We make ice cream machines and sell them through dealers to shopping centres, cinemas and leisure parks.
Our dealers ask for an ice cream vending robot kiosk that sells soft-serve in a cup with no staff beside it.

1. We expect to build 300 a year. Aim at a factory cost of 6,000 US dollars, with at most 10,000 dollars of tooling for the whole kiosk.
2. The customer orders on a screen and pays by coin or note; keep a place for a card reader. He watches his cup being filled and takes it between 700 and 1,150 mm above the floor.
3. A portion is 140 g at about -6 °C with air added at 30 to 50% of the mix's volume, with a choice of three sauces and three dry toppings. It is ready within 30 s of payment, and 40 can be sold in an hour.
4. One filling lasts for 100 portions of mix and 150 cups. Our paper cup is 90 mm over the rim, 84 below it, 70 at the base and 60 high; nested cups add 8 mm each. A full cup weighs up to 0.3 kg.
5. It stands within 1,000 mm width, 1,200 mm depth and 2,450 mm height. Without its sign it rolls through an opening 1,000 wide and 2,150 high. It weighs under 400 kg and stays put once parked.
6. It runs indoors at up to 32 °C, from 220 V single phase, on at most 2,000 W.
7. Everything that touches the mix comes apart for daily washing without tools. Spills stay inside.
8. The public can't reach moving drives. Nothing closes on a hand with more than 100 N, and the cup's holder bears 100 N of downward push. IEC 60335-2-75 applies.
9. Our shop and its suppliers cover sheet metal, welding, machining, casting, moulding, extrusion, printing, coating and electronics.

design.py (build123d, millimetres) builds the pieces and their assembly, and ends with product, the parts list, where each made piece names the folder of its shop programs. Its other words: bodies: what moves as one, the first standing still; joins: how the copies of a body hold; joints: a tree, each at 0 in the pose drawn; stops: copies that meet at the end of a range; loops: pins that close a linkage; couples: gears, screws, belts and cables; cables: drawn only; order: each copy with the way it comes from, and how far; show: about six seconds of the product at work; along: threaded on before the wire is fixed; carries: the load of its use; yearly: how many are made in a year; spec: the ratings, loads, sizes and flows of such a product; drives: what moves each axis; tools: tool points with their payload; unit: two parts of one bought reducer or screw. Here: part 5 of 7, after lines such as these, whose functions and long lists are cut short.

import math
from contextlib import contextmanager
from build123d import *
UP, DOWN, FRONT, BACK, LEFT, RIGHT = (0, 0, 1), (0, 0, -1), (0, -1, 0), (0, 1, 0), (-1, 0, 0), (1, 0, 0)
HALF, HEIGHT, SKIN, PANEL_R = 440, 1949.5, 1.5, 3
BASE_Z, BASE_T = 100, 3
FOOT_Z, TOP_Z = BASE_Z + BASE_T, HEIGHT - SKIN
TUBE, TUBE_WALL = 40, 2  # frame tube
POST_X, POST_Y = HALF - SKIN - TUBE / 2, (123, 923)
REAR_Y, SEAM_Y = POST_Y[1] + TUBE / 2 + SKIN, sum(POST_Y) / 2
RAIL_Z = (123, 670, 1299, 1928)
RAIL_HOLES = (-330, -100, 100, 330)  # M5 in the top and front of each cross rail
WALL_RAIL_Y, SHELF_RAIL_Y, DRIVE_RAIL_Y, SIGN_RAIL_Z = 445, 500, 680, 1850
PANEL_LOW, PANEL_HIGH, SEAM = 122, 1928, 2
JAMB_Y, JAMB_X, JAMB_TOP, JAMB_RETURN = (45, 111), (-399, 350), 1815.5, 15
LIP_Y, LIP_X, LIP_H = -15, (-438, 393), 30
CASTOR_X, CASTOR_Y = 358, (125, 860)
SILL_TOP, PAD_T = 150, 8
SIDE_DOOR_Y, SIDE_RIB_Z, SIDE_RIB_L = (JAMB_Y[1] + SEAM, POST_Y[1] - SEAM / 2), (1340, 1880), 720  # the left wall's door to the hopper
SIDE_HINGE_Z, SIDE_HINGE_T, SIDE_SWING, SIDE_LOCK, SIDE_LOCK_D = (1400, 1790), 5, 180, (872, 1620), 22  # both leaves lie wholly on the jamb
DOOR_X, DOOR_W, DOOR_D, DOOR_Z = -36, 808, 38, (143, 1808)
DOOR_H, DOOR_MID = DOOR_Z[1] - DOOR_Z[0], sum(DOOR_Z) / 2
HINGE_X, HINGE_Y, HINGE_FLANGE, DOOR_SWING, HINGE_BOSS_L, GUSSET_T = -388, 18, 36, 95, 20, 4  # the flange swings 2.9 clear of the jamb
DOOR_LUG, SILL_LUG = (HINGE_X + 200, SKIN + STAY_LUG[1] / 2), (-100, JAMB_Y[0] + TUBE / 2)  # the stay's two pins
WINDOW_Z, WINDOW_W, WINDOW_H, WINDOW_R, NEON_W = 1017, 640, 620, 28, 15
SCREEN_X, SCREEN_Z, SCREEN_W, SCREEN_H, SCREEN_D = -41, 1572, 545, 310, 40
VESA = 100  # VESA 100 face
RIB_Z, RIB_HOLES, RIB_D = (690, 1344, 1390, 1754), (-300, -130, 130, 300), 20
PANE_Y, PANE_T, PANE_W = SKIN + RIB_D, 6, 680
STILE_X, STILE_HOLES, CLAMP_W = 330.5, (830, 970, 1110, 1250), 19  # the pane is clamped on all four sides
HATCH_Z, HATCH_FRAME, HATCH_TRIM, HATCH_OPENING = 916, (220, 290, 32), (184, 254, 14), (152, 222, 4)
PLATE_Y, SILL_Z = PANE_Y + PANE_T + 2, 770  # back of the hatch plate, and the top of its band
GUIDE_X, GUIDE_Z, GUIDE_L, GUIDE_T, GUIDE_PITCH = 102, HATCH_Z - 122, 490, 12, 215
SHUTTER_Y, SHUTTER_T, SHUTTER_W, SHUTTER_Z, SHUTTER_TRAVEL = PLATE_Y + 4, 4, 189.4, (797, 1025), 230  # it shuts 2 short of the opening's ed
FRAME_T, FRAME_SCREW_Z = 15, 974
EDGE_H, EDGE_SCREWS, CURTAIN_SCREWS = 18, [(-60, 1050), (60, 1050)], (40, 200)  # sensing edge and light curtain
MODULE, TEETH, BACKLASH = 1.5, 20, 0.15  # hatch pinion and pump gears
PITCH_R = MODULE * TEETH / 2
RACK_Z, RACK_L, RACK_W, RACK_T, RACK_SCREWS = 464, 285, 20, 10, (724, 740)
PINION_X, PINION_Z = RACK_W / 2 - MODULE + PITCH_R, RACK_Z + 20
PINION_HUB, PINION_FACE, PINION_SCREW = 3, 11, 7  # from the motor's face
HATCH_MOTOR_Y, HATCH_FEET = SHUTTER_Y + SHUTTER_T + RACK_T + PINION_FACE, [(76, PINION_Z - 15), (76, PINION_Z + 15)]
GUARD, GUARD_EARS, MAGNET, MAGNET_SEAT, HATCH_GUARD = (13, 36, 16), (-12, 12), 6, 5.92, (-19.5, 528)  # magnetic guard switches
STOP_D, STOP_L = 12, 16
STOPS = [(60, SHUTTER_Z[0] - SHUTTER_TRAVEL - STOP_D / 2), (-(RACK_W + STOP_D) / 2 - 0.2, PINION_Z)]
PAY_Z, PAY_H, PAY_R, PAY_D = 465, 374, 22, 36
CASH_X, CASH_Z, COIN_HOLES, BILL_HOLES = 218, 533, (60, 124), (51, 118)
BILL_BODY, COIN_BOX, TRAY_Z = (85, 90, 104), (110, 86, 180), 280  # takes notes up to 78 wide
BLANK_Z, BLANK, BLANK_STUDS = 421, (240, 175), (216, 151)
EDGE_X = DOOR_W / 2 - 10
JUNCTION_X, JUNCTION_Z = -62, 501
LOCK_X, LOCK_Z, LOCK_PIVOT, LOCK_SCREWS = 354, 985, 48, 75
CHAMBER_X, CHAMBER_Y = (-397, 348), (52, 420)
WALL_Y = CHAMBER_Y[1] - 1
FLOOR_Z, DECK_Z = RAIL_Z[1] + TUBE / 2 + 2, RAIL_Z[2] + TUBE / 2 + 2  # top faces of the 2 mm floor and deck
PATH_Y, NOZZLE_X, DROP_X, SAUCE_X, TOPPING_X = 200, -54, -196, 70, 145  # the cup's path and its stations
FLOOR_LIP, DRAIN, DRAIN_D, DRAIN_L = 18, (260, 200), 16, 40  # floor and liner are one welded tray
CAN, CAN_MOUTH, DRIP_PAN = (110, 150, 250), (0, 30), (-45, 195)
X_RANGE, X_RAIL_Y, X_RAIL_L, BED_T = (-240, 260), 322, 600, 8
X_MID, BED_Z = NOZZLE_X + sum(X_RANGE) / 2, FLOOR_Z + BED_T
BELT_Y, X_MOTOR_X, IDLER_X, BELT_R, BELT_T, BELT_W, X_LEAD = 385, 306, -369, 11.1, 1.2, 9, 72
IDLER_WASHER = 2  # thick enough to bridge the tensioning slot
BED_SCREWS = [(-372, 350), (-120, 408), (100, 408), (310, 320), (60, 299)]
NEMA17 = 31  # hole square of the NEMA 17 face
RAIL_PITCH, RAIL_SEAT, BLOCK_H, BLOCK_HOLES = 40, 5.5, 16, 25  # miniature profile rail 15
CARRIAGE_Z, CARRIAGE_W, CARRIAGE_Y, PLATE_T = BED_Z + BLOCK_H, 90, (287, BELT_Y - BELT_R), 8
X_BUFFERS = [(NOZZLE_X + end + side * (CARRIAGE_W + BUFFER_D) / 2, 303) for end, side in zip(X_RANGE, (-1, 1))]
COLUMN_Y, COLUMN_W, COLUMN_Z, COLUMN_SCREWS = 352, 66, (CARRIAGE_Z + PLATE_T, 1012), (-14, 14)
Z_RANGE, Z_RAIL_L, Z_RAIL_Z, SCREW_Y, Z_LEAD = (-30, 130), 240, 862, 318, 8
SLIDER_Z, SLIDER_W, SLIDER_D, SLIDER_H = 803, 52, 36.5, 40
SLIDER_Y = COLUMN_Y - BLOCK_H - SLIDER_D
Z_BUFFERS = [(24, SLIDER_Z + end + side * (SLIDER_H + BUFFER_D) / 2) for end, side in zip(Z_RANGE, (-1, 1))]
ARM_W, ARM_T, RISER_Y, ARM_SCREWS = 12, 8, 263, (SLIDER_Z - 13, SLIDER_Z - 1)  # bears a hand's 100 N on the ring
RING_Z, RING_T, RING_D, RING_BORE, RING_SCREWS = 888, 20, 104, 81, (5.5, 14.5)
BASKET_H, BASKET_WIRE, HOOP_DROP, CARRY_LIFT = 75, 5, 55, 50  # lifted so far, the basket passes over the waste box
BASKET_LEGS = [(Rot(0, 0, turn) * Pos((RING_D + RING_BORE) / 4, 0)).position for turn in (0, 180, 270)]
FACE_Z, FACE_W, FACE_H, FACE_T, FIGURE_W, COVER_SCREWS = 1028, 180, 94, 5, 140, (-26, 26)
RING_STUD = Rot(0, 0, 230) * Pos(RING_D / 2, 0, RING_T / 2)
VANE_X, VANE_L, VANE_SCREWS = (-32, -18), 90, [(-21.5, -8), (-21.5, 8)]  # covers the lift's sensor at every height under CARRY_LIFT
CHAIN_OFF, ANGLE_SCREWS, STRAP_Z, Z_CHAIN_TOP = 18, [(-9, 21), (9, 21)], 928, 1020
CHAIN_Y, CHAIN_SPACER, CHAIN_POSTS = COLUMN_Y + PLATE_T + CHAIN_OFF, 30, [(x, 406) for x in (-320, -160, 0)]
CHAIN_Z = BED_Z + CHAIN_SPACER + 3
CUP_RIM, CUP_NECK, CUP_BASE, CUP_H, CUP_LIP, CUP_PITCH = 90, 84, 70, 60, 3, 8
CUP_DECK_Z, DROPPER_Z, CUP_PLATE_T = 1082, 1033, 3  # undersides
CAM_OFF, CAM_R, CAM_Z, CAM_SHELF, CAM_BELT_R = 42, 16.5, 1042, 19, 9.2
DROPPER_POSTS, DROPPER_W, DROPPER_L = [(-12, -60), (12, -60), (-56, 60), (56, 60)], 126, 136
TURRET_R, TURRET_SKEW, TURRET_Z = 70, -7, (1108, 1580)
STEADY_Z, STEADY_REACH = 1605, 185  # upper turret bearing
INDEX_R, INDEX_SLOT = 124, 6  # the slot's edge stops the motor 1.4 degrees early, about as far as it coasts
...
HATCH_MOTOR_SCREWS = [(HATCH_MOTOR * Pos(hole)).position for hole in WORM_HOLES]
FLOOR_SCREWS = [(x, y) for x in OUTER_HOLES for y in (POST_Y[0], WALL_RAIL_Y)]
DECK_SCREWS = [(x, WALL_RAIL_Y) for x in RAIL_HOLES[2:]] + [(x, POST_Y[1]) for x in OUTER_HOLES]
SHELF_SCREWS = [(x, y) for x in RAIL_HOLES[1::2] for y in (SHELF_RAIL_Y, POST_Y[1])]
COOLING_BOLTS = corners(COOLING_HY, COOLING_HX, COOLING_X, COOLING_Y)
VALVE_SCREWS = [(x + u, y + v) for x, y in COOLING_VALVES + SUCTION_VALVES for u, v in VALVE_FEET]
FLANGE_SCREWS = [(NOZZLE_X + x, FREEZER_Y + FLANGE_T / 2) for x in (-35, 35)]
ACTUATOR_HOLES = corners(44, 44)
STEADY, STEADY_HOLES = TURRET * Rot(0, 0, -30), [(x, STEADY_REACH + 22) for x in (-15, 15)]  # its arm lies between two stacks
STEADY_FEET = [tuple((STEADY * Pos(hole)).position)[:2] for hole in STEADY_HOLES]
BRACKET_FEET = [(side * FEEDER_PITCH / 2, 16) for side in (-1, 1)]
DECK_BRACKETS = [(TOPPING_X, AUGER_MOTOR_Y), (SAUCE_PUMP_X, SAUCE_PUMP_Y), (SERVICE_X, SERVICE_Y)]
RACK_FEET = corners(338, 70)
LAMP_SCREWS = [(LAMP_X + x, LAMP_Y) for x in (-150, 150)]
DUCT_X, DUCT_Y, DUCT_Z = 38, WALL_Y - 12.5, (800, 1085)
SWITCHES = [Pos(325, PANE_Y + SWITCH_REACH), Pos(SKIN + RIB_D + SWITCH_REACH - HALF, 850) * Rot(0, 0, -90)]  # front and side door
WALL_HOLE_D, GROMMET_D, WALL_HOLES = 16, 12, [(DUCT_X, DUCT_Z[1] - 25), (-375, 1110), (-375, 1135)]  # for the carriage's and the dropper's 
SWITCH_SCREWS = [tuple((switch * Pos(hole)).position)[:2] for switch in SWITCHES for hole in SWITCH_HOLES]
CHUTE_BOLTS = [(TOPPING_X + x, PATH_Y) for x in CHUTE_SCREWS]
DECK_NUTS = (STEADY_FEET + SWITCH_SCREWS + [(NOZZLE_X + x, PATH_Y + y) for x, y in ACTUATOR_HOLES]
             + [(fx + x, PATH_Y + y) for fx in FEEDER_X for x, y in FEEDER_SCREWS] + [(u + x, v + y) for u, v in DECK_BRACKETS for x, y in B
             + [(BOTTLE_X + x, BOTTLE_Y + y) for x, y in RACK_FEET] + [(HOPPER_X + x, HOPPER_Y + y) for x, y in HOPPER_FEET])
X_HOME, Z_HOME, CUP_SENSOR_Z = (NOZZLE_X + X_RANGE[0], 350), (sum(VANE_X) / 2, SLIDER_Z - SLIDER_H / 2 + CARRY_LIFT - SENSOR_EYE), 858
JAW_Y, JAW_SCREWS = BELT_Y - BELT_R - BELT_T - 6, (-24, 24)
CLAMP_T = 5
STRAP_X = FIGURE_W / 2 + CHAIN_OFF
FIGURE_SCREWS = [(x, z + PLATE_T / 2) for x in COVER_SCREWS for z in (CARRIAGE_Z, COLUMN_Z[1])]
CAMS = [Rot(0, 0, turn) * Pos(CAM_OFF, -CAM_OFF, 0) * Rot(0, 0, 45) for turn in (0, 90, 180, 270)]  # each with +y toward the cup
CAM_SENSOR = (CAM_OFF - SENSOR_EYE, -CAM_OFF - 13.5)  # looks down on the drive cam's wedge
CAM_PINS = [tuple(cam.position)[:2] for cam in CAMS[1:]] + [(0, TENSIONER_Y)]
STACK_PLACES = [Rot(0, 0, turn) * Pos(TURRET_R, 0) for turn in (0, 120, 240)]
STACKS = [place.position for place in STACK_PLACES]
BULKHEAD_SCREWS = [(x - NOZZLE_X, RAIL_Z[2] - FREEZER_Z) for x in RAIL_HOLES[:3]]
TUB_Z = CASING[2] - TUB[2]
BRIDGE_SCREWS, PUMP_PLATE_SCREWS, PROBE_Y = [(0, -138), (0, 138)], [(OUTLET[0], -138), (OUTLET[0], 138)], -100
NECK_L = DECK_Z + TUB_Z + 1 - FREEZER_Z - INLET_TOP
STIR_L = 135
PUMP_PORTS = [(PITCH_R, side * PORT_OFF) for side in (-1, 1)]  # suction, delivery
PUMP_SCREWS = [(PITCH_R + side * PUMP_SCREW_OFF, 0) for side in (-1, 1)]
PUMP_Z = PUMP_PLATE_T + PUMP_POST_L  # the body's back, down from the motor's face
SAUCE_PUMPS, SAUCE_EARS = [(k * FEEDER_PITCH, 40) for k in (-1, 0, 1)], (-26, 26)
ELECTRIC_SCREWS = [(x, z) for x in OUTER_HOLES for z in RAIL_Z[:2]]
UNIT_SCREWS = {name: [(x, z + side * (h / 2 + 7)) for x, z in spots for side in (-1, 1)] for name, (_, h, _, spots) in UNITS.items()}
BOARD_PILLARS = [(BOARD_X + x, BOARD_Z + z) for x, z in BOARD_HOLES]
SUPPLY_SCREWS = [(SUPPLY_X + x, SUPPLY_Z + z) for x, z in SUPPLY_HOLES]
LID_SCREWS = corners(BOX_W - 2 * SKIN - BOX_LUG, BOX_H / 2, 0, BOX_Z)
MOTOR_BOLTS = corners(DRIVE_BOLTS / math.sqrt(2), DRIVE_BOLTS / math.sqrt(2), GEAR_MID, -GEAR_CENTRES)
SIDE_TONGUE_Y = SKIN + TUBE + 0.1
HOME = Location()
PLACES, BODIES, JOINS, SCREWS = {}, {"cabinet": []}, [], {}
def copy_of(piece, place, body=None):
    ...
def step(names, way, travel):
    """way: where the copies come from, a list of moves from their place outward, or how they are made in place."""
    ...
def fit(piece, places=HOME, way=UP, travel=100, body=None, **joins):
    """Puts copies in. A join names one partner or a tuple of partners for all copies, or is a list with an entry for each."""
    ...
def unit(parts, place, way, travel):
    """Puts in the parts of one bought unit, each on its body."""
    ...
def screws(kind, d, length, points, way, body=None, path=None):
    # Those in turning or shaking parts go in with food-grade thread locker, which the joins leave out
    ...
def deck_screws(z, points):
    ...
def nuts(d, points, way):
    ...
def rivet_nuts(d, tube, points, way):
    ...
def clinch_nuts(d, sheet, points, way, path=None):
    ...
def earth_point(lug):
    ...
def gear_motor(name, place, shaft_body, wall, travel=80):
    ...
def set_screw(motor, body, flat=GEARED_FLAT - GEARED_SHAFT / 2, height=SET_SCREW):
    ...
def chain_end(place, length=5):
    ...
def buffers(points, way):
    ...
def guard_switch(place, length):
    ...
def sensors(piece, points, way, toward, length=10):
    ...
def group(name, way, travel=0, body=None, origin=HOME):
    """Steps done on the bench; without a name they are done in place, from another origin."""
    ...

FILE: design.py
def build_frame():
    fit("Base plate", Pos(0, 0, BASE_Z))
    posts, rails = [], []
    for side, out in ((-1, LEFT), (1, RIGHT)):
        x, turn = side * POST_X, Rot(0, 0, 90 - 90 * side)
        posts.append(fit("Post", [Pos(x, y, 0) * turn for y in POST_Y], out, weld="Base plate-1"))
        rails.append(fit("Side rail", [Pos(x, SEAM_Y, z) for z in RAIL_Z], out, weld=tuple(posts[-1])))
        for bay, piece in enumerate(("Lower mullion", "Upper mullion", "Upper mullion")[:2 + (side > 0)]):  # none behind the side door
            fit(piece, Pos(x, SEAM_Y, sum(RAIL_Z[bay:bay + 2]) / 2) * turn, out, weld=tuple(rails[-1][bay:bay + 2]))
    fit("Castor pad", [Pos(p) for p in at_z(FOOT_Z, CASTORS)], weld=[("Base plate-1", rails[x > 0][0]) for x, _ in CASTORS])
    front, rear = zip(*posts)
    fit("Cross rail", [Pos(0, POST_Y[0], z) for z in (RAIL_Z[1], SIGN_RAIL_Z, RAIL_Z[3])], FRONT, 200, weld=front)
    fit("Cross rail", [Pos(0, POST_Y[1], z) for z in RAIL_Z], BACK, weld=rear)
    for level, y in ((0, WALL_RAIL_Y), (1, WALL_RAIL_Y), (1, SHELF_RAIL_Y), (2, WALL_RAIL_Y), (2, DRIVE_RAIL_Y)):
        fit("Cross rail", Pos(0, y, RAIL_Z[level]), UP, 1900, weld=tuple(row[level] for row in rails))
    fit("Left jamb", Pos(0, 0, FOOT_Z), FRONT, 200, weld=(front[0], "Base plate-1"))
    fit("Right jamb", Pos(0, 0, FOOT_Z), FRONT, 200, weld=(front[1], "Base plate-1"))
    jambs = ("Left jamb-1", "Right jamb-1")
    fit("Sill rail", [Pos(sum(JAMB_X) / 2, JAMB_Y[0] + TUBE / 2, z) for z in (SILL_TOP - TUBE / 2, JAMB_TOP - TUBE / 2)], FRONT, 150, weld=jambs)
    fit("Stay lug", Pos(*SILL_LUG, SILL_TOP), FRONT, weld="Sill rail-1")
    with group("jamb cap", [(0, 0, 4), (0, -150, 0)]):
        fit("Jamb cap", Pos(0, 0, JAMB_TOP), weld=(*jambs, "Sill rail-2"))
        clinch_nuts(5, "Jamb cap", at_z(JAMB_TOP, HINGE_SCREWS), DOWN)
    lip = Pos(0, (LIP_Y + JAMB_Y[0]) / 2, FOOT_Z + LIP_H / 2)
    fit("Lip", lip, FRONT, weld=("Base plate-1", "Sill rail-1"))
    for x, out in ((LIP_X[0] - 1, LEFT), (LIP_X[1] + 1, RIGHT)):
        fit("Lip cap", lip * Pos(x, 0, 0), out, weld="Lip-1")
    fit("Hinge pin", Pos(*PIVOT, FOOT_Z + LIP_H), UP, 30, weld="Lip-1")
    for side, points in WALL_SCREWS.items():
        panel_screws = at_x(side * (HALF - SKIN), points)
        at_seam = [p for p in panel_screws if abs(p[1] - SEAM_Y) < TUBE]
        rivet_nuts(4, "Post", [p for p in panel_screws if p not in at_seam], (side, 0, 0))
        rivet_nuts(4, "Lower mullion", [p for p in at_seam if p[2] < RAIL_Z[1]], (side, 0, 0))
        rivet_nuts(4, "Upper mullion", [p for p in at_seam if p[2] > RAIL_Z[1]], (side, 0, 0))
    for z, points in zip(RAIL_Z[1:], (FLOOR_SCREWS + SHELF_SCREWS, DECK_SCREWS, ROOF_SCREWS)):
        rivet_nuts(5, "Cross rail", at_z(z + TUBE / 2, points), UP)
    for y, points in ((WALL_RAIL_Y, ELECTRIC_SCREWS), (DRIVE_RAIL_Y, [(x, RAIL_Z[2]) for x in RAIL_HOLES[:3]]), (POST_Y[0], SIGN_SCREWS)):
        rivet_nuts(5, "Cross rail", at_y(y - TUBE / 2, points), FRONT)
    earth_point(SILL_LUG)
    for k, (x, y) in enumerate(CASTORS, 1):
        kind = "Castor" if y == CASTOR_Y[0] else "Brake castor"
        unit({f"{kind} plate": None, f"{kind} fork": f"swivel {k}", f"{kind} wheel": f"wheel {k}"}, Pos(x, y, BASE_Z) * Rot(0, 0, 90), DOWN, 50)
        bolts = corners(CASTOR_HY, CASTOR_HX, x, y)
        screws("Hexagon", 6, 20, at_z(FOOT_Z + PAD_T, bolts), UP, path=[(0, 0, 80), (0, (SEAM_Y - y) / 4, 0), (x / 2, 0, 0)])
        for side, pair in ((-1, bolts[:2]), (1, bolts[2:])):
            fit("Nut M6", [on(p, DOWN) for p in at_z(BASE_Z - CASTOR_PT, pair)], [(0, 0, -5.2), (side * 30, 0, 0)])


def build_side_door():
    lock = Pos(-HALF, *SIDE_LOCK) * Rot(0, 0, -90) * Rot(0, 180, 0)
    with group("side door", LEFT, 100, "side door"):
        door = fit("Side door", Pos(SKIN / 2 - HALF, 0, 0))[0]
        fit("Side door rib", [Pos(SKIN + RIB_D / 2 - HALF, SEAM_Y, z) for z in SIDE_RIB_Z], RIGHT, weld=door)
        for k, z in enumerate(SIDE_HINGE_Z, 1):
            unit({"Side hinge leaf": "cabinet", "Side hinge flap": None}, Pos(-HALF - SIDE_HINGE_T, SIDE_DOOR_Y[0] - SEAM / 2, z), LEFT, 30)
            JOINS.extend([[f"Side hinge leaf-{k}", "Left jamb-1", "weld"], [f"Side hinge flap-{k}", door, "weld"]])
    unit({"Side lock": "side door", "Side lock plug": "side lock"}, lock, LEFT, 60)
    fit("Side lock nut", on((SKIN - HALF, *SIDE_LOCK), RIGHT), RIGHT, 60, "side door")
    fit("Lock tongue", lock * Pos(0, SIDE_TONGUE_Y, 0), RIGHT, 20, "side lock")
    screws("Hexagon", 6, 10, [(lock * Pos(0, SIDE_TONGUE_Y + 4, 0)).position], RIGHT, "side lock")


def build_electrics():
    def mounted(x, z, off=0):
        return on((x, ELECTRIC_Y - off, z), FRONT, RIGHT)

    with group("electrics", [(0, -20, 0), (0, 0, 600), (0, -600, 0)]):
        fit("Electrical plate", Pos(0, ELECTRIC_Y, 0))
        fit("Box wall", Pos(0, ELECTRIC_Y, BOX_Z), FRONT, weld="Electrical plate-1")
        fit("Box lug", [Pos(p) for p in at_y(BOX_FRONT, LID_SCREWS)], FRONT, weld="Box wall-1")
        clinch_nuts(4, "Box lug", at_y(BOX_FRONT + 2, LID_SCREWS), BACK, [(0, 6, 0), (0, 0, 30), (0, -40, 0)])
        clinch_nuts(4, "Electrical plate", at_y(ELECTRIC_Y + 2, sum(UNIT_SCREWS.values(), [])), BACK)
        fit("Standoff", [mounted(x, z, -2) for x, z in BOARD_PILLARS], BACK, 20, press="Electrical plate-1")
        fit("Output board", mounted(BOARD_X, BOARD_Z, 8), FRONT)
        screws("Button", 3, 6, at_y(ELECTRIC_Y - 9.6, BOARD_PILLARS), FRONT)
        for name, (*_, spots) in UNITS.items():
            fit(name, [mounted(*spot) for spot in spots], FRONT, 150)
            screws("Button", 4, 8, at_y(ELECTRIC_Y - 3, UNIT_SCREWS[name]), FRONT)
        fit("Earth stud", [on(p, BACK) for p in at_y(ELECTRIC_Y + 2, [EARTH])], BACK, 20)
        for piece, off in (("Nut M4", 0), ("Earth lug", 3.2), ("Lock washer", 4.2), ("Nut M4", 5.1)):
            fit(piece, mounted(*EARTH, off), FRONT, 20)
        fit("Power supply", mounted(SUPPLY_X, SUPPLY_Z), FRONT, 150)
        screws("Button", 4, 5, at_y(ELECTRIC_Y + 2, SUPPLY_SCREWS), BACK)
        fit("Box gland", [on(p, DOWN) for p in at_z(BOX_FLOOR, BOX_GLANDS)], DOWN)
        fit("Box gland nut", [Pos(p) for p in at_z(BOX_FLOOR + SKIN, BOX_GLANDS)], [(0, 0, 12), (0, -100, 0)])
        with group("box lid", FRONT, 100):
            fit("Box lid", Pos(0, BOX_FRONT, 0))
            fit("Main switch", on(*at_y(BOX_FRONT - SKIN, [MAIN_SWITCH]), FRONT, RIGHT), FRONT, 30)
            fit("Main contacts", on(*at_y(BOX_FRONT, [MAIN_SWITCH]), BACK, RIGHT), BACK, 30)
        screws("Button", 4, 8, at_y(BOX_FRONT - SKIN, LID_SCREWS), FRONT)
    screws("Button", 5, 12, at_y(ELECTRIC_Y, ELECTRIC_SCREWS), FRONT, path=[(0, -200, 0), (0, 0, 150), (0, -400, 0)])


def build_machinery():
    shelf = FLOOR_Z - 2
    with group("refrigeration", [(0, 0, 15), (0, 500, 0)]):
        fit("Machine shelf", Pos(0, 0, shelf))
        unit(dict.fromkeys(("Condenser", "Condenser fan", "Compressor", "Condenser pipes")), Pos(COOLING_X, COOLING_Y, shelf + 3) * Rot(0, 0, 90), UP, 50)
        screws("Hexagon", 8, 16, at_z(shelf, COOLING_BOLTS), DOWN)
        nuts(8, at_z(shelf + 5, COOLING_BOLTS), UP)
        fit("Cooling valve", [Pos(p) for p in at_z(shelf + 3, COOLING_VALVES)])
        for piece, point in zip(("Suction check valve", "Pressure regulator", "Accumulator"), at_z(shelf + 3, SUCTION_VALVES + [ACCUMULATOR])):
            fit(piece, Pos(point))
        screws("Button", 4, 8, at_z(shelf, VALVE_SCREWS), DOWN)
        nuts(8, at_z(shelf, [ACCUMULATOR]), DOWN)
    deck_screws(shelf + 3, SHELF_SCREWS)
    with group(None, None, origin=FREEZER):
        fit("Bulkhead", Pos(0, GEAR_Y, 0), UP, 900)
        screws("Cap", 5, 16, at_y(GEAR_Y - BULKHEAD_T, BULKHEAD_SCREWS), FRONT)
        fit("Tie rod", [on(p, BACK) for p in at_y(FLANGE_T, corners(*TIE_RODS))], FRONT, 700)
        screws("Hexagon", 8, 20, at_y(GEAR_Y, corners(*TIE_RODS)), BACK)
        with group("geared motor", BACK, 400, origin=Pos(0, GEAR_Y, 0)):
            unit({"Reducer housing": None, "Reducer worm": "beater rotor", "Reducer wheel": "beater"}, HOME, UP, 100)
            unit({"Beater motor": None, "Beater motor cowl": None, "Beater motor shaft": "beater rotor"}, on((-GEAR_INPUT, GEAR_MID, -GEAR_CENTRES), RIGHT, FRONT), LEFT, 60)
            screws("Hexagon", 6, 16, at_x(9 - GEAR_INPUT, MOTOR_BOLTS), RIGHT)
        screws("Cap", 8, 16, at_y(GEAR_Y - BULKHEAD_T, corners(GEAR_HOLES, GEAR_HOLES)), FRONT)


BELT_Z = BED_Z + 8.85
LIFT_MOTOR_Z = COLUMN_Z[1] + PLATE_T

def build_carrier():
    fit("Stage bed", Pos(0, 0, FLOOR_Z), glue="Chamber floor-1")  # bedded in sealant, which closes the floor's cut-outs
    rail = Pos(X_MID, X_RAIL_Y, BED_Z)
    fit("Travel rail", rail, UP, 30)
    screws("Cap", 3, 12, [(X_MID + x, X_RAIL_Y, BED_Z + RAIL_SEAT) for x in rail_holes(X_RAIL_L)[::2]], UP)
    fit("Travel block", Pos(NOZZLE_X, X_RAIL_Y, BED_Z), RIGHT, 450, "carriage")
    with group("travel drive", DOWN, 50):
        unit({"Travel motor": None, "Travel motor stator": None, "Travel motor shaft": "travel rotor"}, Pos(X_MOTOR_X, BELT_Y, FLOOR_Z), DOWN, 50)
        unit(dict.fromkeys(("Belt pulley", "Pulley screws"), "travel rotor"), Pos(X_MOTOR_X, BELT_Y, BELT_Z - PULLEY_HUBL - PULLEY_FT - PULLEY_FACE / 2), UP, 30)
    screws("Cap", 5, 12, at_z(FLOOR_Z - 5, corners(TRAVEL_P, TRAVEL_P, X_MOTOR_X, BELT_Y)), DOWN)
    unit({"Idler hub": None, "Idler wheel": "idler"}, Pos(IDLER_X, BELT_Y, BELT_Z), UP, 30)
    screws("Cap", 5, 35, [(IDLER_X, BELT_Y, BED_Z + 18)], UP)
    fit("Idler washer", on((IDLER_X, BELT_Y, FLOOR_Z), DOWN), DOWN, 20)
    fit("Idler nut", on((IDLER_X, BELT_Y, FLOOR_Z - IDLER_WASHER), DOWN), DOWN, 20)
    fit("Travel belt", Pos((X_MOTOR_X + IDLER_X) / 2, BELT_Y, BELT_Z), "wound")
    sensors("Light sensor", at_z(BED_Z, [X_HOME]), UP, RIGHT, 12)
    with group("carriage", UP, 60, "carriage", CARRIER):
        fit("Carriage plate", Pos(0, 0, CARRIAGE_Z))
        fit("Belt jaw", Pos(0, JAW_Y, CARRIAGE_Z), DOWN, 20)
        screws("Button", 4, 16, [(x, JAW_Y, COLUMN_Z[0]) for x in JAW_SCREWS], UP)
        fit("Column", Pos(0, COLUMN_Y, 0), UP, 30)
        screws("Countersunk", 4, 16, [(x, COLUMN_Y + PLATE_T / 2, CARRIAGE_Z) for x in COLUMN_SCREWS], DOWN)
    with group(None, None, body="carriage", origin=CARRIER):
        screws("Cap", 3, 12, at_z(COLUMN_Z[0], corners(BLOCK_HOLES, BLOCK_HOLES, 0, X_RAIL_Y)), UP)
        fit("Belt clamp", Pos(0, CARRIAGE_Y[1], CARRIAGE_Z), UP, 350)
        screws("Button", 4, 12, [(x, CARRIAGE_Y[1] + CLAMP_T, CARRIAGE_Z + PLATE_T / 2) for x in (-7, 7)], BACK)
        fit("Lift rail", on((0, COLUMN_Y, Z_RAIL_Z), FRONT, UP), FRONT)
        screws("Cap", 3, 12, [(0, COLUMN_Y - RAIL_SEAT, Z_RAIL_Z + z) for z in rail_holes(Z_RAIL_L)], FRONT)
        sensors("Light sensor", at_y(COLUMN_Y, [Z_HOME]), FRONT, UP, 12)
        buffers(at_y(COLUMN_Y, Z_BUFFERS), FRONT)
        with group(None, None, body="lift"):
            fit("Lift block", on((0, COLUMN_Y, SLIDER_Z), FRONT, UP), UP, 260)
            with group("slider", FRONT, 100):
                fit("Slider", Pos(0, SLIDER_Y, SLIDER_Z))
                fit("Lift nut", Pos(0, SCREW_Y, SLIDER_Z + SLIDER_H / 2), UP, 20)
                screws("Cap", 3, 10, [(0, SCREW_Y + y, SLIDER_Z + SLIDER_H / 2 + 3.5) for y in (-8, 8)], UP)
                fit("Lift vane", Pos(0, SLIDER_Y + SLIDER_D, SLIDER_Z), BACK, 20)
                screws("Button", 3, 6, [(x, SLIDER_Y + SLIDER_D + 1.5, SLIDER_Z + z) for x, z in VANE_SCREWS], BACK)
            screws("Cap", 3, 40, at_y(SLIDER_Y, corners(BLOCK_HOLES, BLOCK_HOLES, 0, SLIDER_Z)), FRONT)
        with group("lift drive", UP, 270):
            fit("Lift motor plate", Pos(0, 0, COLUMN_Z[1]))
            unit({"Lift motor": None, "Lift screw": "lift rotor"}, on((0, SCREW_Y, LIFT_MOTOR_Z), DOWN, RIGHT), UP, 270)
            screws("Cap", 3, 12, at_z(COLUMN_Z[1], corners(NEMA17, NEMA17, 0, SCREW_Y)), DOWN)
        screws("Button", 4, 16, [(x, COLUMN_Y + PLATE_T / 2, LIFT_MOTOR_Z) for x in COLUMN_SCREWS], UP)
        with group("cover", FRONT, 100):
            fit("Figure cover")
            fit("Chain angle", CHAIN_ANGLES[1], RIGHT, 20)
            screws("Button", 4, 8, [hole + (2, 0, 0) for hole in ANGLE_HOLES[1]], RIGHT)
            nuts(4, [hole - (1, 0, 0) for hole in ANGLE_HOLES[1]], LEFT)
        screws("Button", 4, 8, at_y(CARRIAGE_Y[0] - 1, FIGURE_SCREWS), FRONT)
        fit("Face frame", Pos(0, CARRIAGE_Y[0] - 1, FACE_Z), FRONT, glue="Figure cover-1")
        fit("Face visor", Pos(0, CARRIAGE_Y[0] - 1 - FACE_T, FACE_Z), FRONT, glue="Face frame-1")
        with group("cup holder", FRONT, 100, "lift"):
            fit("Cup arm")
            sensors("Light sensor", [(0, RISER_Y, CUP_SENSOR_Z)], FRONT, UP, 12)
            fit("Cup ring", Pos(0, PATH_Y, RING_Z), FRONT)
            fit("Chain strap", Pos(0, RISER_Y + ARM_T, 0), BACK, 20)
            screws("Button", 4, 25, [(0, RISER_Y + ARM_T + 2, RING_Z + z) for z in RING_SCREWS], BACK)
            screws("Button", 5, 10, [RING_STUD.position + (0, PATH_Y, RING_Z)], Plane(RING_STUD).x_dir)
        screws("Button", 4, 16, [(0, SLIDER_Y - ARM_T, z) for z in ARM_SCREWS], FRONT, "lift")
        with group("basket", DOWN, 20, "lift", Pos(0, PATH_Y, RING_Z)):
            fit("Basket hoop", Pos(0, 0, -HOOP_DROP))
            fit("Basket leg", [Pos(leg) for leg in BASKET_LEGS], weld="Basket hoop-1")
        screws("Countersunk", 3, 25, [leg + (0, PATH_Y, RING_Z + RING_T) for leg in BASKET_LEGS], UP, "lift")
    buffers(at_z(BED_Z, X_BUFFERS), UP)
    fit("Chain spacer", [Pos(p) for p in at_z(BED_Z, CHAIN_POSTS)], UP, 30)
    fit("Chain shelf", Pos(0, 0, BED_Z + CHAIN_SPACER), BACK)
    screws("Cap", 4, 40, at_z(CHAIN_Z, CHAIN_POSTS), UP)
    chain_end(Pos(0, CHAIN_Y, CHAIN_Z))
    with group(None, None, body="carriage", origin=CARRIER):
        fit("Chain angle", CHAIN_ANGLES[0], BACK)
        screws("Button", 4, 8, [hole + (0, 2, 0) for hole in ANGLE_HOLES[0]], BACK)
        for angle in CHAIN_ANGLES:
            chain_end(angle * Pos(0, CHAIN_OFF, 2))
        with group(None, None, body="lift"):
            chain_end(on((STRAP_X, RISER_Y + ARM_T, STRAP_Z), FRONT, UP))


def build_chamber():
    with group("chamber floor", [(0, 0, 70), (0, -520, 0)]):
        floor = fit("Chamber floor", Pos(0, 0, FLOOR_Z))
        clinch_nuts(4, "Chamber floor", at_z(FLOOR_Z - 2, BED_SCREWS), DOWN)
        fit("Drain stub", on((*DRAIN, FLOOR_Z - 2), DOWN), DOWN, weld=floor)
        with group("liner", UP, 420):
            liner = fit("Chamber liner", weld=floor)  # all round, so that the floor holds water
            fit("Cable duct", Pos(DUCT_X, DUCT_Y, 0), FRONT, 400, weld=liner)
        fit("Wall grommet", [on(p, FRONT) for p in at_y(WALL_Y, WALL_HOLES[1:])], FRONT, 20, snap="Chamber liner-1")
        with group("carrier", [(0, 0, TRAVEL_L + 2), (0, -40, 0), (0, 0, 700)]):
            build_carrier()
        screws("Button", 4, 12, at_z(BED_Z, BED_SCREWS), UP)
    deck_screws(FLOOR_Z, FLOOR_SCREWS)


def along_barrel(y, turn=0):
    return on((0, y, 0), BACK, RIGHT) * Rot(0, 0, turn)


def build_freezer():
    with group("cylinder", FRONT, 700):
        barrel = fit("Barrel", along_barrel(0))
        fit("Barrel flange", HOME, FRONT, weld=barrel)
        cap = fit("Barrel cap", along_barrel(BARREL_L), BACK, weld=barrel)
        fit("Evaporator", along_barrel(COIL_START), BACK, 400, solder=barrel)
        fit("Inlet stub", Pos(0, INLET_Y, BORE_R), weld=barrel)
        guard_switch(on((HEAD_GUARD_X, FLANGE_T, 0), BACK, RIGHT), 25)
        for turn, out in ((0, RIGHT), (180, LEFT)):
            fit("Insulation shell", along_barrel(COIL_START + 7, turn), out, glue="Evaporator-1")
        fit("Barrel lagging", along_barrel(0), "wound", glue=barrel)
        fit("Barrel probe", on((0, BARREL_L + CAP_T, -PROBE_R), BACK, RIGHT), BACK)
        fit("Barrel spacer", along_barrel(BARREL_L + CAP_T), BACK, press=cap)
    screws("Countersunk", 8, 25, at_y(0, corners(*TIE_RODS)), FRONT)
    with group("nose", FRONT, 450):
        fit("Nose cover")
        screws("Button", 4, 6, at_x(NOSE_X[1], NOSE_SIDE_SCREWS), RIGHT)
        nuts(4, at_x(NOSE_X[1] - 1, NOSE_SIDE_SCREWS), LEFT)
    screws("Button", 4, 8, at_y(-1, NOSE_SCREWS), FRONT)
    fit("Head stud", [on(p, FRONT) for p in at_y(FLANGE_T - 60, HEAD_NUTS + NECK_NUTS)], FRONT, 30)
    with group("beater", FRONT, 800, "beater"):
        shaft = fit("Beater shaft", along_barrel(0))
        spiders = [fit("Beater spider", along_barrel(y), BACK, SHAFT_L, weld=shaft)[0] for y in SPIDER_Y]
        fit("Beater flight", along_barrel(10, 90), FRONT, 170, weld=tuple(spiders[:2]))
        bars = [along_barrel(SPIDER_Y[2] - BAR_L / 2, turn) * Pos(BAR_R, 0) for turn in (0, 180)]
        for bar in bars:
            fit("Blade bar", bar, tuple(Plane(bar).x_dir), 50, weld=tuple(spiders[1:]))  # dressed flush, like all seams in the mix
        for k, bar in enumerate(bars, 1):
            fit("Scraper blade", bar, tuple(Plane(bar).x_dir), 50, f"blade {k}")
        fit("Beater seal", along_barrel(SPIDER_Y[2] + SPIDER_T), BACK, 160, press=shaft)
    with group("head", FRONT, 300):
        head = fit("Dispensing head")
        fit("Head seal", on((0, 1.5 - GROOVE_DEPTH, 0), BACK), BACK, 20)
        fit("Guard magnet", on((HEAD_GUARD_X, 0, 0), FRONT), BACK, 20, press=head)
        fit("Star nozzle", Pos(0, VALVE_Y, SPOUT_Z - 2), DOWN, 20)
        screws("Low thumb", 4, 12, [(side * SPOUT_SCREW, VALVE_Y, SPOUT_Z - 2) for side in (-1, 1)], DOWN)
        with group("piston", UP, 200, "valve", Pos(0, VALVE_Y, PISTON_Z)):
            fit("Valve piston")
            for z in PISTON_RINGS[::-1]:
                fit("Piston seal", Pos(0, 0, z), DOWN, 80)
    fit("Hand nut", [on(p, FRONT, RIGHT) for p in at_y(-HEAD_T, HEAD_NUTS)], FRONT, 30)
    fit("Neck nut", [on(p, FRONT, RIGHT) for p in at_y(-HEAD_T, NECK_NUTS)], FRONT, 100)


def build_dropper():
    plate = DROPPER_Z + CUP_PLATE_T
    with group("cup deck", [(0, 0, 2), (0, -450, 0)]):
        fit("Cup deck", Pos(0, 0, CUP_DECK_Z))
        gear_motor("Turret", Pos(0, 0, CUP_DECK_Z) * TURRET_MOTOR, "turret", CUP_PLATE_T)
        sensors("Light sensor", at_z(CUP_DECK_Z, [(DROP_X + CAM_SENSOR[0], PATH_Y + CAM_SENSOR[1])]), DOWN, RIGHT)
        with group("dropper", DOWN, 100, origin=DROPPER):
            fit("Dropper plate", Pos(0, 0, DROPPER_Z))
            gear_motor("Gear", Pos(0, 0, DROPPER_Z) * DROPPER_MOTOR, "dropper", CUP_PLATE_T)
            fit("Dropper post", [Pos(p) for p in at_z(plate, DROPPER_POSTS)])
            screws("Button", 3, 10, at_z(DROPPER_Z, DROPPER_POSTS), DOWN)
            fit("Cam pin", [Pos(p) for p in at_z(plate, CAM_PINS)])
            fit("Cam washer", [on(p, DOWN) for p in at_z(DROPPER_Z, CAM_PINS)], DOWN, 10)
            screws("Button", 4, 10, at_z(DROPPER_Z - 0.8, CAM_PINS), DOWN)
            fit("Tension pulley", Pos(*CAM_PINS[3], CAM_Z), body="tensioner")
            fit("Drive cam", Pos(0, 0, CAM_Z) * CAMS[0], body="dropper")
            for k, cam in enumerate(CAMS[1:], 1):
                fit("Idle cam", Pos(0, 0, CAM_Z) * cam, body=f"cam {k}")
            fit("Cam belt", Pos(0, 0, CAM_Z + 7), "wound")
        screws("Countersunk", 3, 10, [(DROP_X + x, PATH_Y + y, CUP_DECK_Z + CUP_PLATE_T) for x, y in DROPPER_POSTS], UP)
    fit("Deck leg", Pos(LEG_X, LEG_Y, FLOOR_Z), [(0, -27, 0), (150, 0, 0), (0, 0, 30), (0, -150, 0)])
    screws("Button", 5, 10, [(LEG_X, LEG_Y, FLOOR_Z - 2)], DOWN)
    screws("Button", 5, 10, [(LEG_X, LEG_Y, CUP_DECK_Z + CUP_PLATE_T)], UP)
    with group("funnel", FRONT, 450, origin=Pos(TOPPING_X, PATH_Y, FUNNEL_Z)):
        fit("Funnel bracket")
        fit("Splash sleeve", Pos(0, 0, -SLEEVE_H), DOWN, weld="Funnel bracket-1")
        fit("Sauce clip", Pos(0, 0, 5 - SLEEVE_H), LEFT, weld="Splash sleeve-1")
        fit("Sauce nozzle", [Pos(p) for p in at_z(-SLEEVE_H, SAUCE_NOZZLES)], DOWN, weld="Sauce clip-1")
        fit("Funnel bowl", Pos(0, 0, 4), weld="Funnel bracket-1")
    screws("Button", 4, 10, at_y(WALL_Y - 3, CUP_TAB + FUNNEL_TAB), FRONT)
    nuts(4, at_y(CHAMBER_Y[1], CUP_TAB + FUNNEL_TAB), BACK)
    with group("waste box", [(0, 0, 25), (0, -300, 0)], origin=Pos(WASTE_X, WASTE_Y, FLOOR_Z)):
        fit("Waste floor", rests="Chamber floor-1")
        fit("Waste wall", Pos(0, 0, 1), weld="Waste floor-1")
        fit("Waste rim", Pos(0, 0, 1 + WASTE[2]), weld="Waste wall-1")
        screws("Cap", 4, 6, [(-WASTE[0] / 2, y, 1 + z) for y, z in WASTE_SCREWS], LEFT)
        fit("Nut M4", [on((1 - WASTE[0] / 2, y, 1 + z), RIGHT) for y, z in WASTE_SCREWS], [(30, 0, 0), (0, 0, 100)])
    fit("Drip pan", Pos(*DRIP_PAN, FLOOR_Z), [(0, 0, 25), (0, -300, 0)], rests="Chamber floor-1")


def build_hopper():
    fit("Hopper tub", Pos(0, 0, TUB_Z))
    ends = [fit("Hopper end", Pos(side * (TUB[0] - 1) / 2, 0, TUB_Z), (side, 0, 0), weld="Hopper tub-1")[0] for side in (-1, 1)]
    with group("hopper rim", UP, 100):
        fit("Hopper rim", Pos(0, 0, CASING[2]), weld=("Hopper tub-1", *ends))
        clinch_nuts(4, "Hopper rim", at_z(CASING[2], BRIDGE_SCREWS + PUMP_PLATE_SCREWS), DOWN)
    fit("Hopper neck", Pos(*OUTLET, TUB_Z + 1 - NECK_L), DOWN, weld=("Hopper tub-1", "Inlet stub-1"))
    fit("Hopper casing", HOME, DOWN, 250, weld="Hopper rim-1", glue="Upper deck-1")  # stands in sealant, which also fills the slots round the cooler's pipes
    for side in (-1, 1):
        fit("Angle foot", Pos(0, side * CASING[1] / 2, 0) * Rot(0, 0, 90 - 90 * side), (0, side, 0), weld="Hopper casing-1")
    fit("Hopper cooler", Pos(0, 0, TUB_Z - COOLER_D / 2), DOWN, solder="Hopper tub-1")
    for turn in (Rot(0, 0, 0), Rot(0, 0, 180)):
        fit("Side foam", turn * Pos(0, TUB[1] / 2, TUB_Z + 1), DOWN, 250, glue="Hopper tub-1")
    fit("End foam", [Rot(0, 0, turn) * Pos(TUB[0] / 2, 0, TUB_Z + 1) for turn in (180, 0)], DOWN, 250, glue=ends)
    fit("Floor foam", HOME, DOWN, glue="Hopper cooler-1")


def build_agitator():
    fit("Hopper bridge")
    gear_motor("Gear", STIR_MOTOR, "agitator", 3)
    fit("Level probe", Pos(0, PROBE_Y, 3), UP, 200)
    with group("paddle", DOWN, 200, "agitator"):
        fit("Agitator shaft", STIR_MOTOR)
        fit("Agitator paddle", STIR_MOTOR * Pos(0, 0, STIR_L), DOWN, weld="Agitator shaft-1")
    set_screw(STIR_MOTOR, "agitator")


def build_pump():
    def upward(face, hole, depth=0):
        return face * Pos(*hole, depth) * Rot(180, 0, 0)

    back = PUMP_AXIS * Pos(0, 0, PUMP_Z)
    face = back * Pos(0, 0, PUMP[2])
    gears = PUMP_Z + PUMP[2] - (PUMP_POCKET + PUMP_GEAR_T) / 2
    fit("Pump plate")
    gear_motor("Pump", PUMP_MOTOR, "pump", PUMP_PLATE_T)
    fit("Pump shaft", PUMP_MOTOR, DOWN, 30, "pump")
    set_screw(PUMP_MOTOR, "pump")
    fit("Pump post", [upward(back, hole) for hole in PUMP_SCREWS], DOWN)
    screws("Button", 5, 12, [(PUMP_AXIS * Pos(hole)).position for hole in PUMP_SCREWS], UP)
    with group("pump body", DOWN, 200):
        body = fit("Pump body", back)
        fit("Pump pin", face * Pos(2 * PITCH_R, 0, -PUMP_POCKET - 6), DOWN, 30, press=body)
        fit("Cover seal", face * Pos(PITCH_R, 0, 1.5 - GROOVE_DEPTH), DOWN, 20)
        fit("Relief valve", upward(back, PUMP_PORTS[1]), UP, 30)
        fit("Air pipe", upward(back, PUMP_PORTS[0], 8), UP, 30)
        fit("Air valve", upward(back, PUMP_PORTS[0], 8 - AIR_PIPE_L), UP, 30)
    fit("Pump drive gear", PUMP_MOTOR * Pos(0, 0, gears), DOWN, 30, "pump")
    fit("Pump idle gear", PUMP_AXIS * Pos(2 * PITCH_R, 0, gears) * Rot(0, 0, 180 / TEETH), DOWN, 30, "pump idler")
    with group("pump cover", DOWN, 30, origin=face * Pos(0, 0, PUMP_COVER_T)):
        cover = fit("Pump cover", Pos(0, 0, -PUMP_COVER_T))
        fit("Feed tube", Pos(PUMP_PORTS[1]), DOWN, weld=cover)
        fit("Feed seal", Pos(*PUMP_PORTS[1], FEED_RING), DOWN, 30)
        fit("Feed valve", Pos(*PUMP_PORTS[1], FEED_L), DOWN, 30)
        fit("Strainer", Pos(PUMP_PORTS[0]), DOWN)
    screws("Thumb", 5, 40, [(face * Pos(*hole, PUMP_COVER_T)).position for hole in PUMP_SCREWS], DOWN)


def build_deck():
    fit("Upper deck")
    clinch_nuts(4, "Upper deck", at_z(-2, DECK_NUTS), DOWN)
    clinch_nuts(4, "Upper deck", at_z(0, LAMP_SCREWS + CHUTE_BOLTS), UP)
    with group("chutes", DOWN, 50, origin=Pos(TOPPING_X, PATH_Y, -8)):
        fit("Chute plate")
        fit("Middle chute", Pos(0, 0, -CHUTE_L), DOWN, glue="Chute plate-1")
        fit("Side chute", [Rot(0, 0, turn) * Pos(-FEEDER_PITCH, 0, 0) * Rot(180, 0, 0) * Rot(0, CHUTE_LEAN, 0) for turn in (0, 180)], FRONT, glue="Chute plate-1")
    screws("Button", 4, 10, at_z(-8, CHUTE_BOLTS), DOWN)
    fit("Germ lamp", Pos(LAMP_X, LAMP_Y, -2), DOWN, 40)
    screws("Button", 4, 8, at_z(-5, LAMP_SCREWS), DOWN)
    with group("feeders", UP, 350):
        with group("feeder drive", UP, 100, origin=Pos(TOPPING_X, AUGER_MOTOR_Y, 0)):
            fit("Feeder bracket")
            for k, place in enumerate(AUGER_MOTORS, 1):
                gear_motor("Gear", place, f"feeder {k}", 2)
                with group(f"auger {k}", FRONT, 180, f"feeder {k}"):
                    hub = fit("Auger hub", place)
                    fit("Auger", place * Pos(0, 0, 41), FRONT, 30, weld=hub)
                set_screw(place, f"feeder {k}")
        for k, x in enumerate(FEEDER_X, 1):
            with group(f"canister {k}", FRONT, 300, origin=Pos(x, PATH_Y, 0)):
                feeder = fit("Feeder block")
                canister = fit("Canister", Pos(0, CANISTER_Y, FEEDER[2] - SEAT_DEPTH), glue=feeder)
                fit("Canister lid", Pos(0, CANISTER_Y, FEEDER[2] - SEAT_DEPTH + CANISTER_H), rests=canister)
    screws("Cap", 4, 55, [(fx + x, PATH_Y + y, FEEDER[2]) for fx in FEEDER_X for x, y in FEEDER_SCREWS], UP)
    with group("sauce pumps", UP, 350, origin=Pos(SAUCE_PUMP_X, SAUCE_PUMP_Y, 0)):
        fit("Sauce bracket")
        clinch_nuts(4, "Sauce bracket", [(x + ear, 0, z) for x, z in SAUCE_PUMPS for ear in SAUCE_EARS], BACK)
        fit("Sauce pump", [on(p, FRONT, RIGHT) for p in at_y(-2, SAUCE_PUMPS)], FRONT)
        screws("Button", 4, 8, [(x + ear, -5, z) for x, z in SAUCE_PUMPS for ear in SAUCE_EARS], FRONT)
    with group("service panel", UP, 350, origin=Pos(SERVICE_X, SERVICE_Y, 0)):
        fit("Service bracket")
        fit("Service panel", Pos(0, -2, 90), FRONT)
        screws("Button", 4, 8, at_y(0, corners(*SERVICE_HOLES, 0, 90)), BACK)
        button = on(*at_y(-2, [STOP_BUTTON]), FRONT, RIGHT)
        unit(dict.fromkeys(("Stop button", "Stop head")), button, FRONT, 30)
        for piece in ("Stop nut", "Stop contacts"):
            fit(piece, button, BACK, 30)
    screws("Button", 4, 8, [(u + x, v + y, 2) for u, v in DECK_BRACKETS for x, y in BRACKET_FEET], UP)


def build_dispensers():
    with group("upper deck", [(0, 0, 85), (0, -1000, 0)], origin=Pos(0, 0, DECK_Z)):
        build_deck()
    deck_screws(DECK_Z, DECK_SCREWS + FLANGE_SCREWS)
    for switch, way in zip(SWITCHES, (FRONT, [(0, 0, 10), (60, 0, 0), (0, 200, 0)])):
        fit("Door switch", Pos(0, 0, DECK_Z) * switch, way)
    screws("Button", 4, 25, at_z(DECK_Z + 21, SWITCH_SCREWS), UP)
    with group("hopper", UP, 750, origin=HOPPER):
        build_hopper()
    screws("Button", 4, 8, [(HOPPER_X + x, HOPPER_Y + y, DECK_Z + 2) for x, y in HOPPER_FEET], UP)
    fit("Neck lagging", HOPPER * on((*OUTLET, -3), DOWN), "wound", glue=("Hopper neck-1", "Inlet stub-1"))
    fit("Coil lagging", FREEZER * along_barrel(0), "wound", glue=("Evaporator-1", "Barrel-1"))
    with group(None, None, origin=HOPPER * Pos(0, 0, CASING[2] + 2)):
        with group("agitator", UP, 750):
            build_agitator()
        with group("pump", UP, 750):
            build_pump()
        screws("Thumb", 4, 8, at_z(PUMP_PLATE_T, BRIDGE_SCREWS + PUMP_PLATE_SCREWS), UP)
        fit("Hopper lid", Rot(0, 0, 180) * Pos(143.5, 0, 0), UP, 500, rests="Hopper rim-1")
    unit({"Valve actuator": None, "Actuator rod": "valve"}, Pos(NOZZLE_X, PATH_Y, DECK_Z), UP, 700)
    screws("Button", 4, 10, [(NOZZLE_X + x, PATH_Y + y, DECK_Z + 5) for x, y in ACTUATOR_HOLES], UP)
    fit("Valve pin", on((NOZZLE_X, PATH_Y - VALVE_D / 2, FREEZER_Z + PIN_Z), FRONT, RIGHT), FRONT, 250, "valve", snap="Valve piston-1")
    low, high = TURRET_Z
    motor = Pos(0, 0, CUP_DECK_Z) * TURRET_MOTOR
    with group("turret", [(0, 0, 20), (0, -400, 0)], body="turret"):
        fit("Turret shaft", motor)
        fit("Lower turret disc", Pos(0, 0, low) * TURRET, DOWN, weld="Turret shaft-1")
        fit("Upper turret disc", Pos(0, 0, high) * TURRET, UP, weld="Turret shaft-1")
        fit("Stack collar", [Pos(0, 0, low - COLLAR_H) * TURRET * place * Rot(0, 0, COLLAR_TURN) for place in STACK_PLACES], DOWN, weld="Lower turret disc-1")
        fit("Guide tube", [Pos(0, 0, low + 2) * TURRET * Pos(p) for p in STACKS], UP, 520, glue=("Lower turret disc-1", "Upper turret disc-1"))
    set_screw(motor, "turret")
    with group("steady", UP, 650, origin=STEADY):
        fit("Turret steady", Pos(0, 0, DECK_Z))
        fit("Turret bush", Pos(0, 0, STEADY_Z), DOWN, 20, press="Turret steady-1")
        sensors("Light sensor", [(0, INDEX_R + SENSOR_EYE, STEADY_Z)], DOWN, FRONT)
    screws("Button", 4, 8, at_z(DECK_Z + 3, STEADY_FEET), UP)
    fit("Bottle rack", Pos(BOTTLE_X, BOTTLE_Y, DECK_Z), UP, 700)
    screws("Button", 4, 8, [(BOTTLE_X + x, BOTTLE_Y + y, DECK_Z + SKIN) for x, y in RACK_FEET], UP)
    fit("Sauce bottle", [Pos(BOTTLE_X + k * BOTTLE_PITCH, BOTTLE_Y, DECK_Z) for k in (-1, 0, 1)], UP, 700, rests="Upper deck-1")
    fit("Spare stack", Pos(0, 0, CUP_DECK_Z + CUP_PLATE_T + CUP_H - CUP_LIP) * TURRET * Pos(STACKS[1]), UP, 900, "spare cups")
    fit("Working stack", Pos(DROP_X, PATH_Y, CAM_Z + CAM_SHELF), UP, 1000, "cups")

def build_door():
    low, high = DOOR_Z
    fit("Door skin")
    fit("Door rib", [Pos(0, SKIN + RIB_D / 2, z) for z in RIB_Z], BACK, weld="Door skin-1")
    fit("Window stile", [Pos(side * STILE_X, SKIN + RIB_D / 2, 0) for side in (-1, 1)], BACK, weld=("Door skin-1", "Door rib-1", "Door rib-2"))
    ends = [on((HINGE_X, HINGE_Y, low), UP), on((HINGE_X, HINGE_Y, high), DOWN)]
    bosses = fit("Hinge boss", [end * Pos(0, 0, SKIN) for end in ends], BACK, weld="Door skin-1")
    inset = SKIN + HINGE_BOSS_L + GUSSET_T / 2
    fit("Hinge gusset", [Pos(0, 0, low + inset), Pos(0, 0, high - inset)], BACK, weld=[("Door skin-1", boss) for boss in bosses])
    fit("Stay lug", Pos(*DOOR_LUG, SILL_TOP), BACK, weld="Door skin-1")
    tray = Pos(-CASH_X, SKIN + COIN_BOX[1] / 2 + 5, TRAY_Z)
    fit("Cash tray", tray, BACK, weld="Door skin-1")
    fit("Payment rim", Pos(0, 0, PAY_Z), FRONT, weld="Door skin-1")
    fit("Payment face", Pos(0, -PAY_D, 0), FRONT, weld="Payment rim-1")
    for end, boss in zip(ends, bosses):
        fit("Hinge bush", end, tuple(-Plane(end).z_dir), 30, press=boss)
    rivet_nuts(4, "Door rib", at_y(PANE_Y, PANE_SCREWS[0] + PANE_SCREWS[1] + SCREEN_FEET), BACK)
    rivet_nuts(4, "Window stile", at_y(PANE_Y, STILE_SCREWS), BACK)
    earth_point(DOOR_LUG)
    face = -PAY_D - 2
    studs = corners(*BLANK_STUDS, 0, BLANK_Z)
    with group("blank", FRONT, 30):
        fit("Reader blank", Pos(0, face, BLANK_Z))
        fit("Press stud", [on(p, BACK) for p in at_y(face - SKIN, studs)], FRONT, 20, press="Reader blank-1")
    nuts(4, at_y(-PAY_D, studs), BACK)
    fit("Coin acceptor", Pos(-CASH_X, face, CASH_Z), FRONT, 150)
    fit("Bill acceptor", Pos(CASH_X, face, CASH_Z), FRONT, 150)
    screws("Button", 4, 8, at_y(-PAY_D, corners(*COIN_HOLES, -CASH_X, CASH_Z) + corners(*BILL_HOLES, CASH_X, CASH_Z)), BACK)
    fit("Note stacker", Pos(CASH_X, face, CASH_Z), BACK)
    fit("Coin box", tray * Pos(0, 0, 2), [(0, 0, 16), (0, 150, 0)], rests="Cash tray-1")
    fit("Payment light", Pos(0, face, PAY_Z), FRONT, glue="Payment face-1")
    fit("Edge light", [Pos(side * EDGE_X, 0, DOOR_MID) for side in (-1, 1)], FRONT, glue="Door skin-1")
    fit("Touch screen", Pos(SCREEN_X, 0, SCREEN_Z), BACK)
    fit("Screen bracket", HOME, BACK)
    screws("Button", 4, 10, at_y(PANE_Y + SKIN, SCREEN_FEET), BACK)
    screws("Button", 4, 8, at_y(SCREEN_D + SKIN, corners(VESA, VESA, SCREEN_X, SCREEN_Z)), BACK)
    pivot = Pos(LOCK_X, 0, LOCK_Z + LOCK_PIVOT)
    step([copy_of("Lock plate", Pos(LOCK_X, 0, LOCK_Z)), copy_of("Lock handle", pivot, "lock")], FRONT, 150)
    screws("Button", 4, 6, at_y(SKIN, LOCK_HOLES), BACK)
    fit("Window pane", Pos(0, PANE_Y, 0), BACK)
    fit("Top clamp", Pos(0, PLATE_Y, 0), BACK)
    fit("Side clamp", [Pos(side * STILE_X, PLATE_Y, 0) for side in (-1, 1)], BACK)
    screws("Button", 4, 20, at_y(PLATE_Y, PANE_SCREWS[1] + STILE_SCREWS), BACK)
    with group("hatch plate", BACK, 100):
        fit("Hatch plate", Pos(0, PLATE_Y, 0))
        clinch_nuts(4, "Hatch plate", at_y(PLATE_Y - 2, HATCH_NUTS), FRONT)
    screws("Button", 4, 20, at_y(PLATE_Y, PANE_SCREWS[0]), BACK)
    fit("Window light", Pos(0, PANE_Y, WINDOW_Z), FRONT, glue="Window pane-1")
    with group("hatch frame", FRONT, 100):
        fit("Hatch frame", Pos(0, PANE_Y, HATCH_Z))
        screws("Button", 4, 6, [(-HATCH_FRAME[0] / 2, PANE_Y - FRAME_T / 2, FRAME_SCREW_Z)], LEFT)
    fit("Shutter guide", [Pos(0, PLATE_Y, GUIDE_Z) * Rot(0, turn, 0) * Pos(GUIDE_X, 0, 0) for turn in (0, 180)], BACK)
    screws("Button", 4, 16, at_y(PLATE_Y + GUIDE_T, GUIDE_SCREWS[:2]), BACK)
    screws("Button", 4, 30, at_y(PLATE_Y + GUIDE_T, GUIDE_SCREWS[2:]), BACK)
    fit("Hatch trim", Pos(0, PANE_Y, HATCH_Z), FRONT, glue="Window pane-1")
    with group("shutter", [(0, 0, 250), (0, 100, 0)], body="shutter"):
        fit("Shutter", Pos(0, SHUTTER_Y, 0))
        fit("Rack", Pos(0, SHUTTER_Y + SHUTTER_T + RACK_T / 2, PINION_Z), BACK)
        fit("Guard magnet", on((-RACK_W / 2, SHUTTER_Y + SHUTTER_T + RACK_T / 2, HATCH_GUARD[1]), RIGHT), LEFT, 20, press="Rack-1")
        screws("Button", 4, 12, [(-2, SHUTTER_Y, z) for z in RACK_SCREWS], FRONT)
    unit(dict.fromkeys(("Edge carrier", "Safety edge")), Pos(0, PLATE_Y, 0), BACK, 50)
    screws("Button", 4, 6, at_y(PLATE_Y + 2, EDGE_SCREWS), BACK)
    guard_switch(on(*at_y(PLATE_Y, [HATCH_GUARD]), BACK, RIGHT), 20)
    fit("Stop post", [on(p, BACK) for p in at_y(PLATE_Y, STOPS)], BACK)
    screws("Button", 4, 20, at_y(PLATE_Y + STOP_L, STOPS), BACK)
    with group("hatch drive", BACK, 100):
        fit("Hatch motor bracket")
        unit({"Hatch gearbox": None, "Hatch motor": None, "Hatch motor tags": None, "Hatch motor shaft": "pinion"}, HATCH_MOTOR, BACK, 40)
        screws("Button", 4, 6, [hole - (0, 2, 0) for hole in HATCH_MOTOR_SCREWS], FRONT)
        pinion = HATCH_MOTOR * Rot(0, 0, -90)
        fit("Pinion", pinion, FRONT, 40, "pinion")
        set_screw(pinion, "pinion", WORM_FLAT - WORM_SHAFT / 2, PINION_SCREW)
    screws("Button", 4, 6, at_y(PLATE_Y + 2, HATCH_FEET), BACK)
    fit("Door junction", on((JUNCTION_X, PLATE_Y, JUNCTION_Z), BACK, LEFT), BACK)
    screws("Button", 4, 8, at_y(PLATE_Y + 3, JUNCTION_SCREWS), BACK)
    fit("Light curtain", [Pos(0, PLATE_Y + GUIDE_T, GUIDE_Z + sum(CURTAIN_SCREWS) / 2) * Rot(0, turn, 0) * Pos(GUIDE_X, 0, 0) for turn in (180, 0)], BACK)
    screws("Button", 3, 10, [(side * GUIDE_X, PLATE_Y + GUIDE_T + 2, GUIDE_Z + z) for side in (-1, 1) for z in CURTAIN_SCREWS], BACK)
    sensors("End sensor", [(-GUIDE_X, PLATE_Y + GUIDE_T, GUIDE_Z + z) for z in END_SENSORS], BACK, RIGHT, 16)
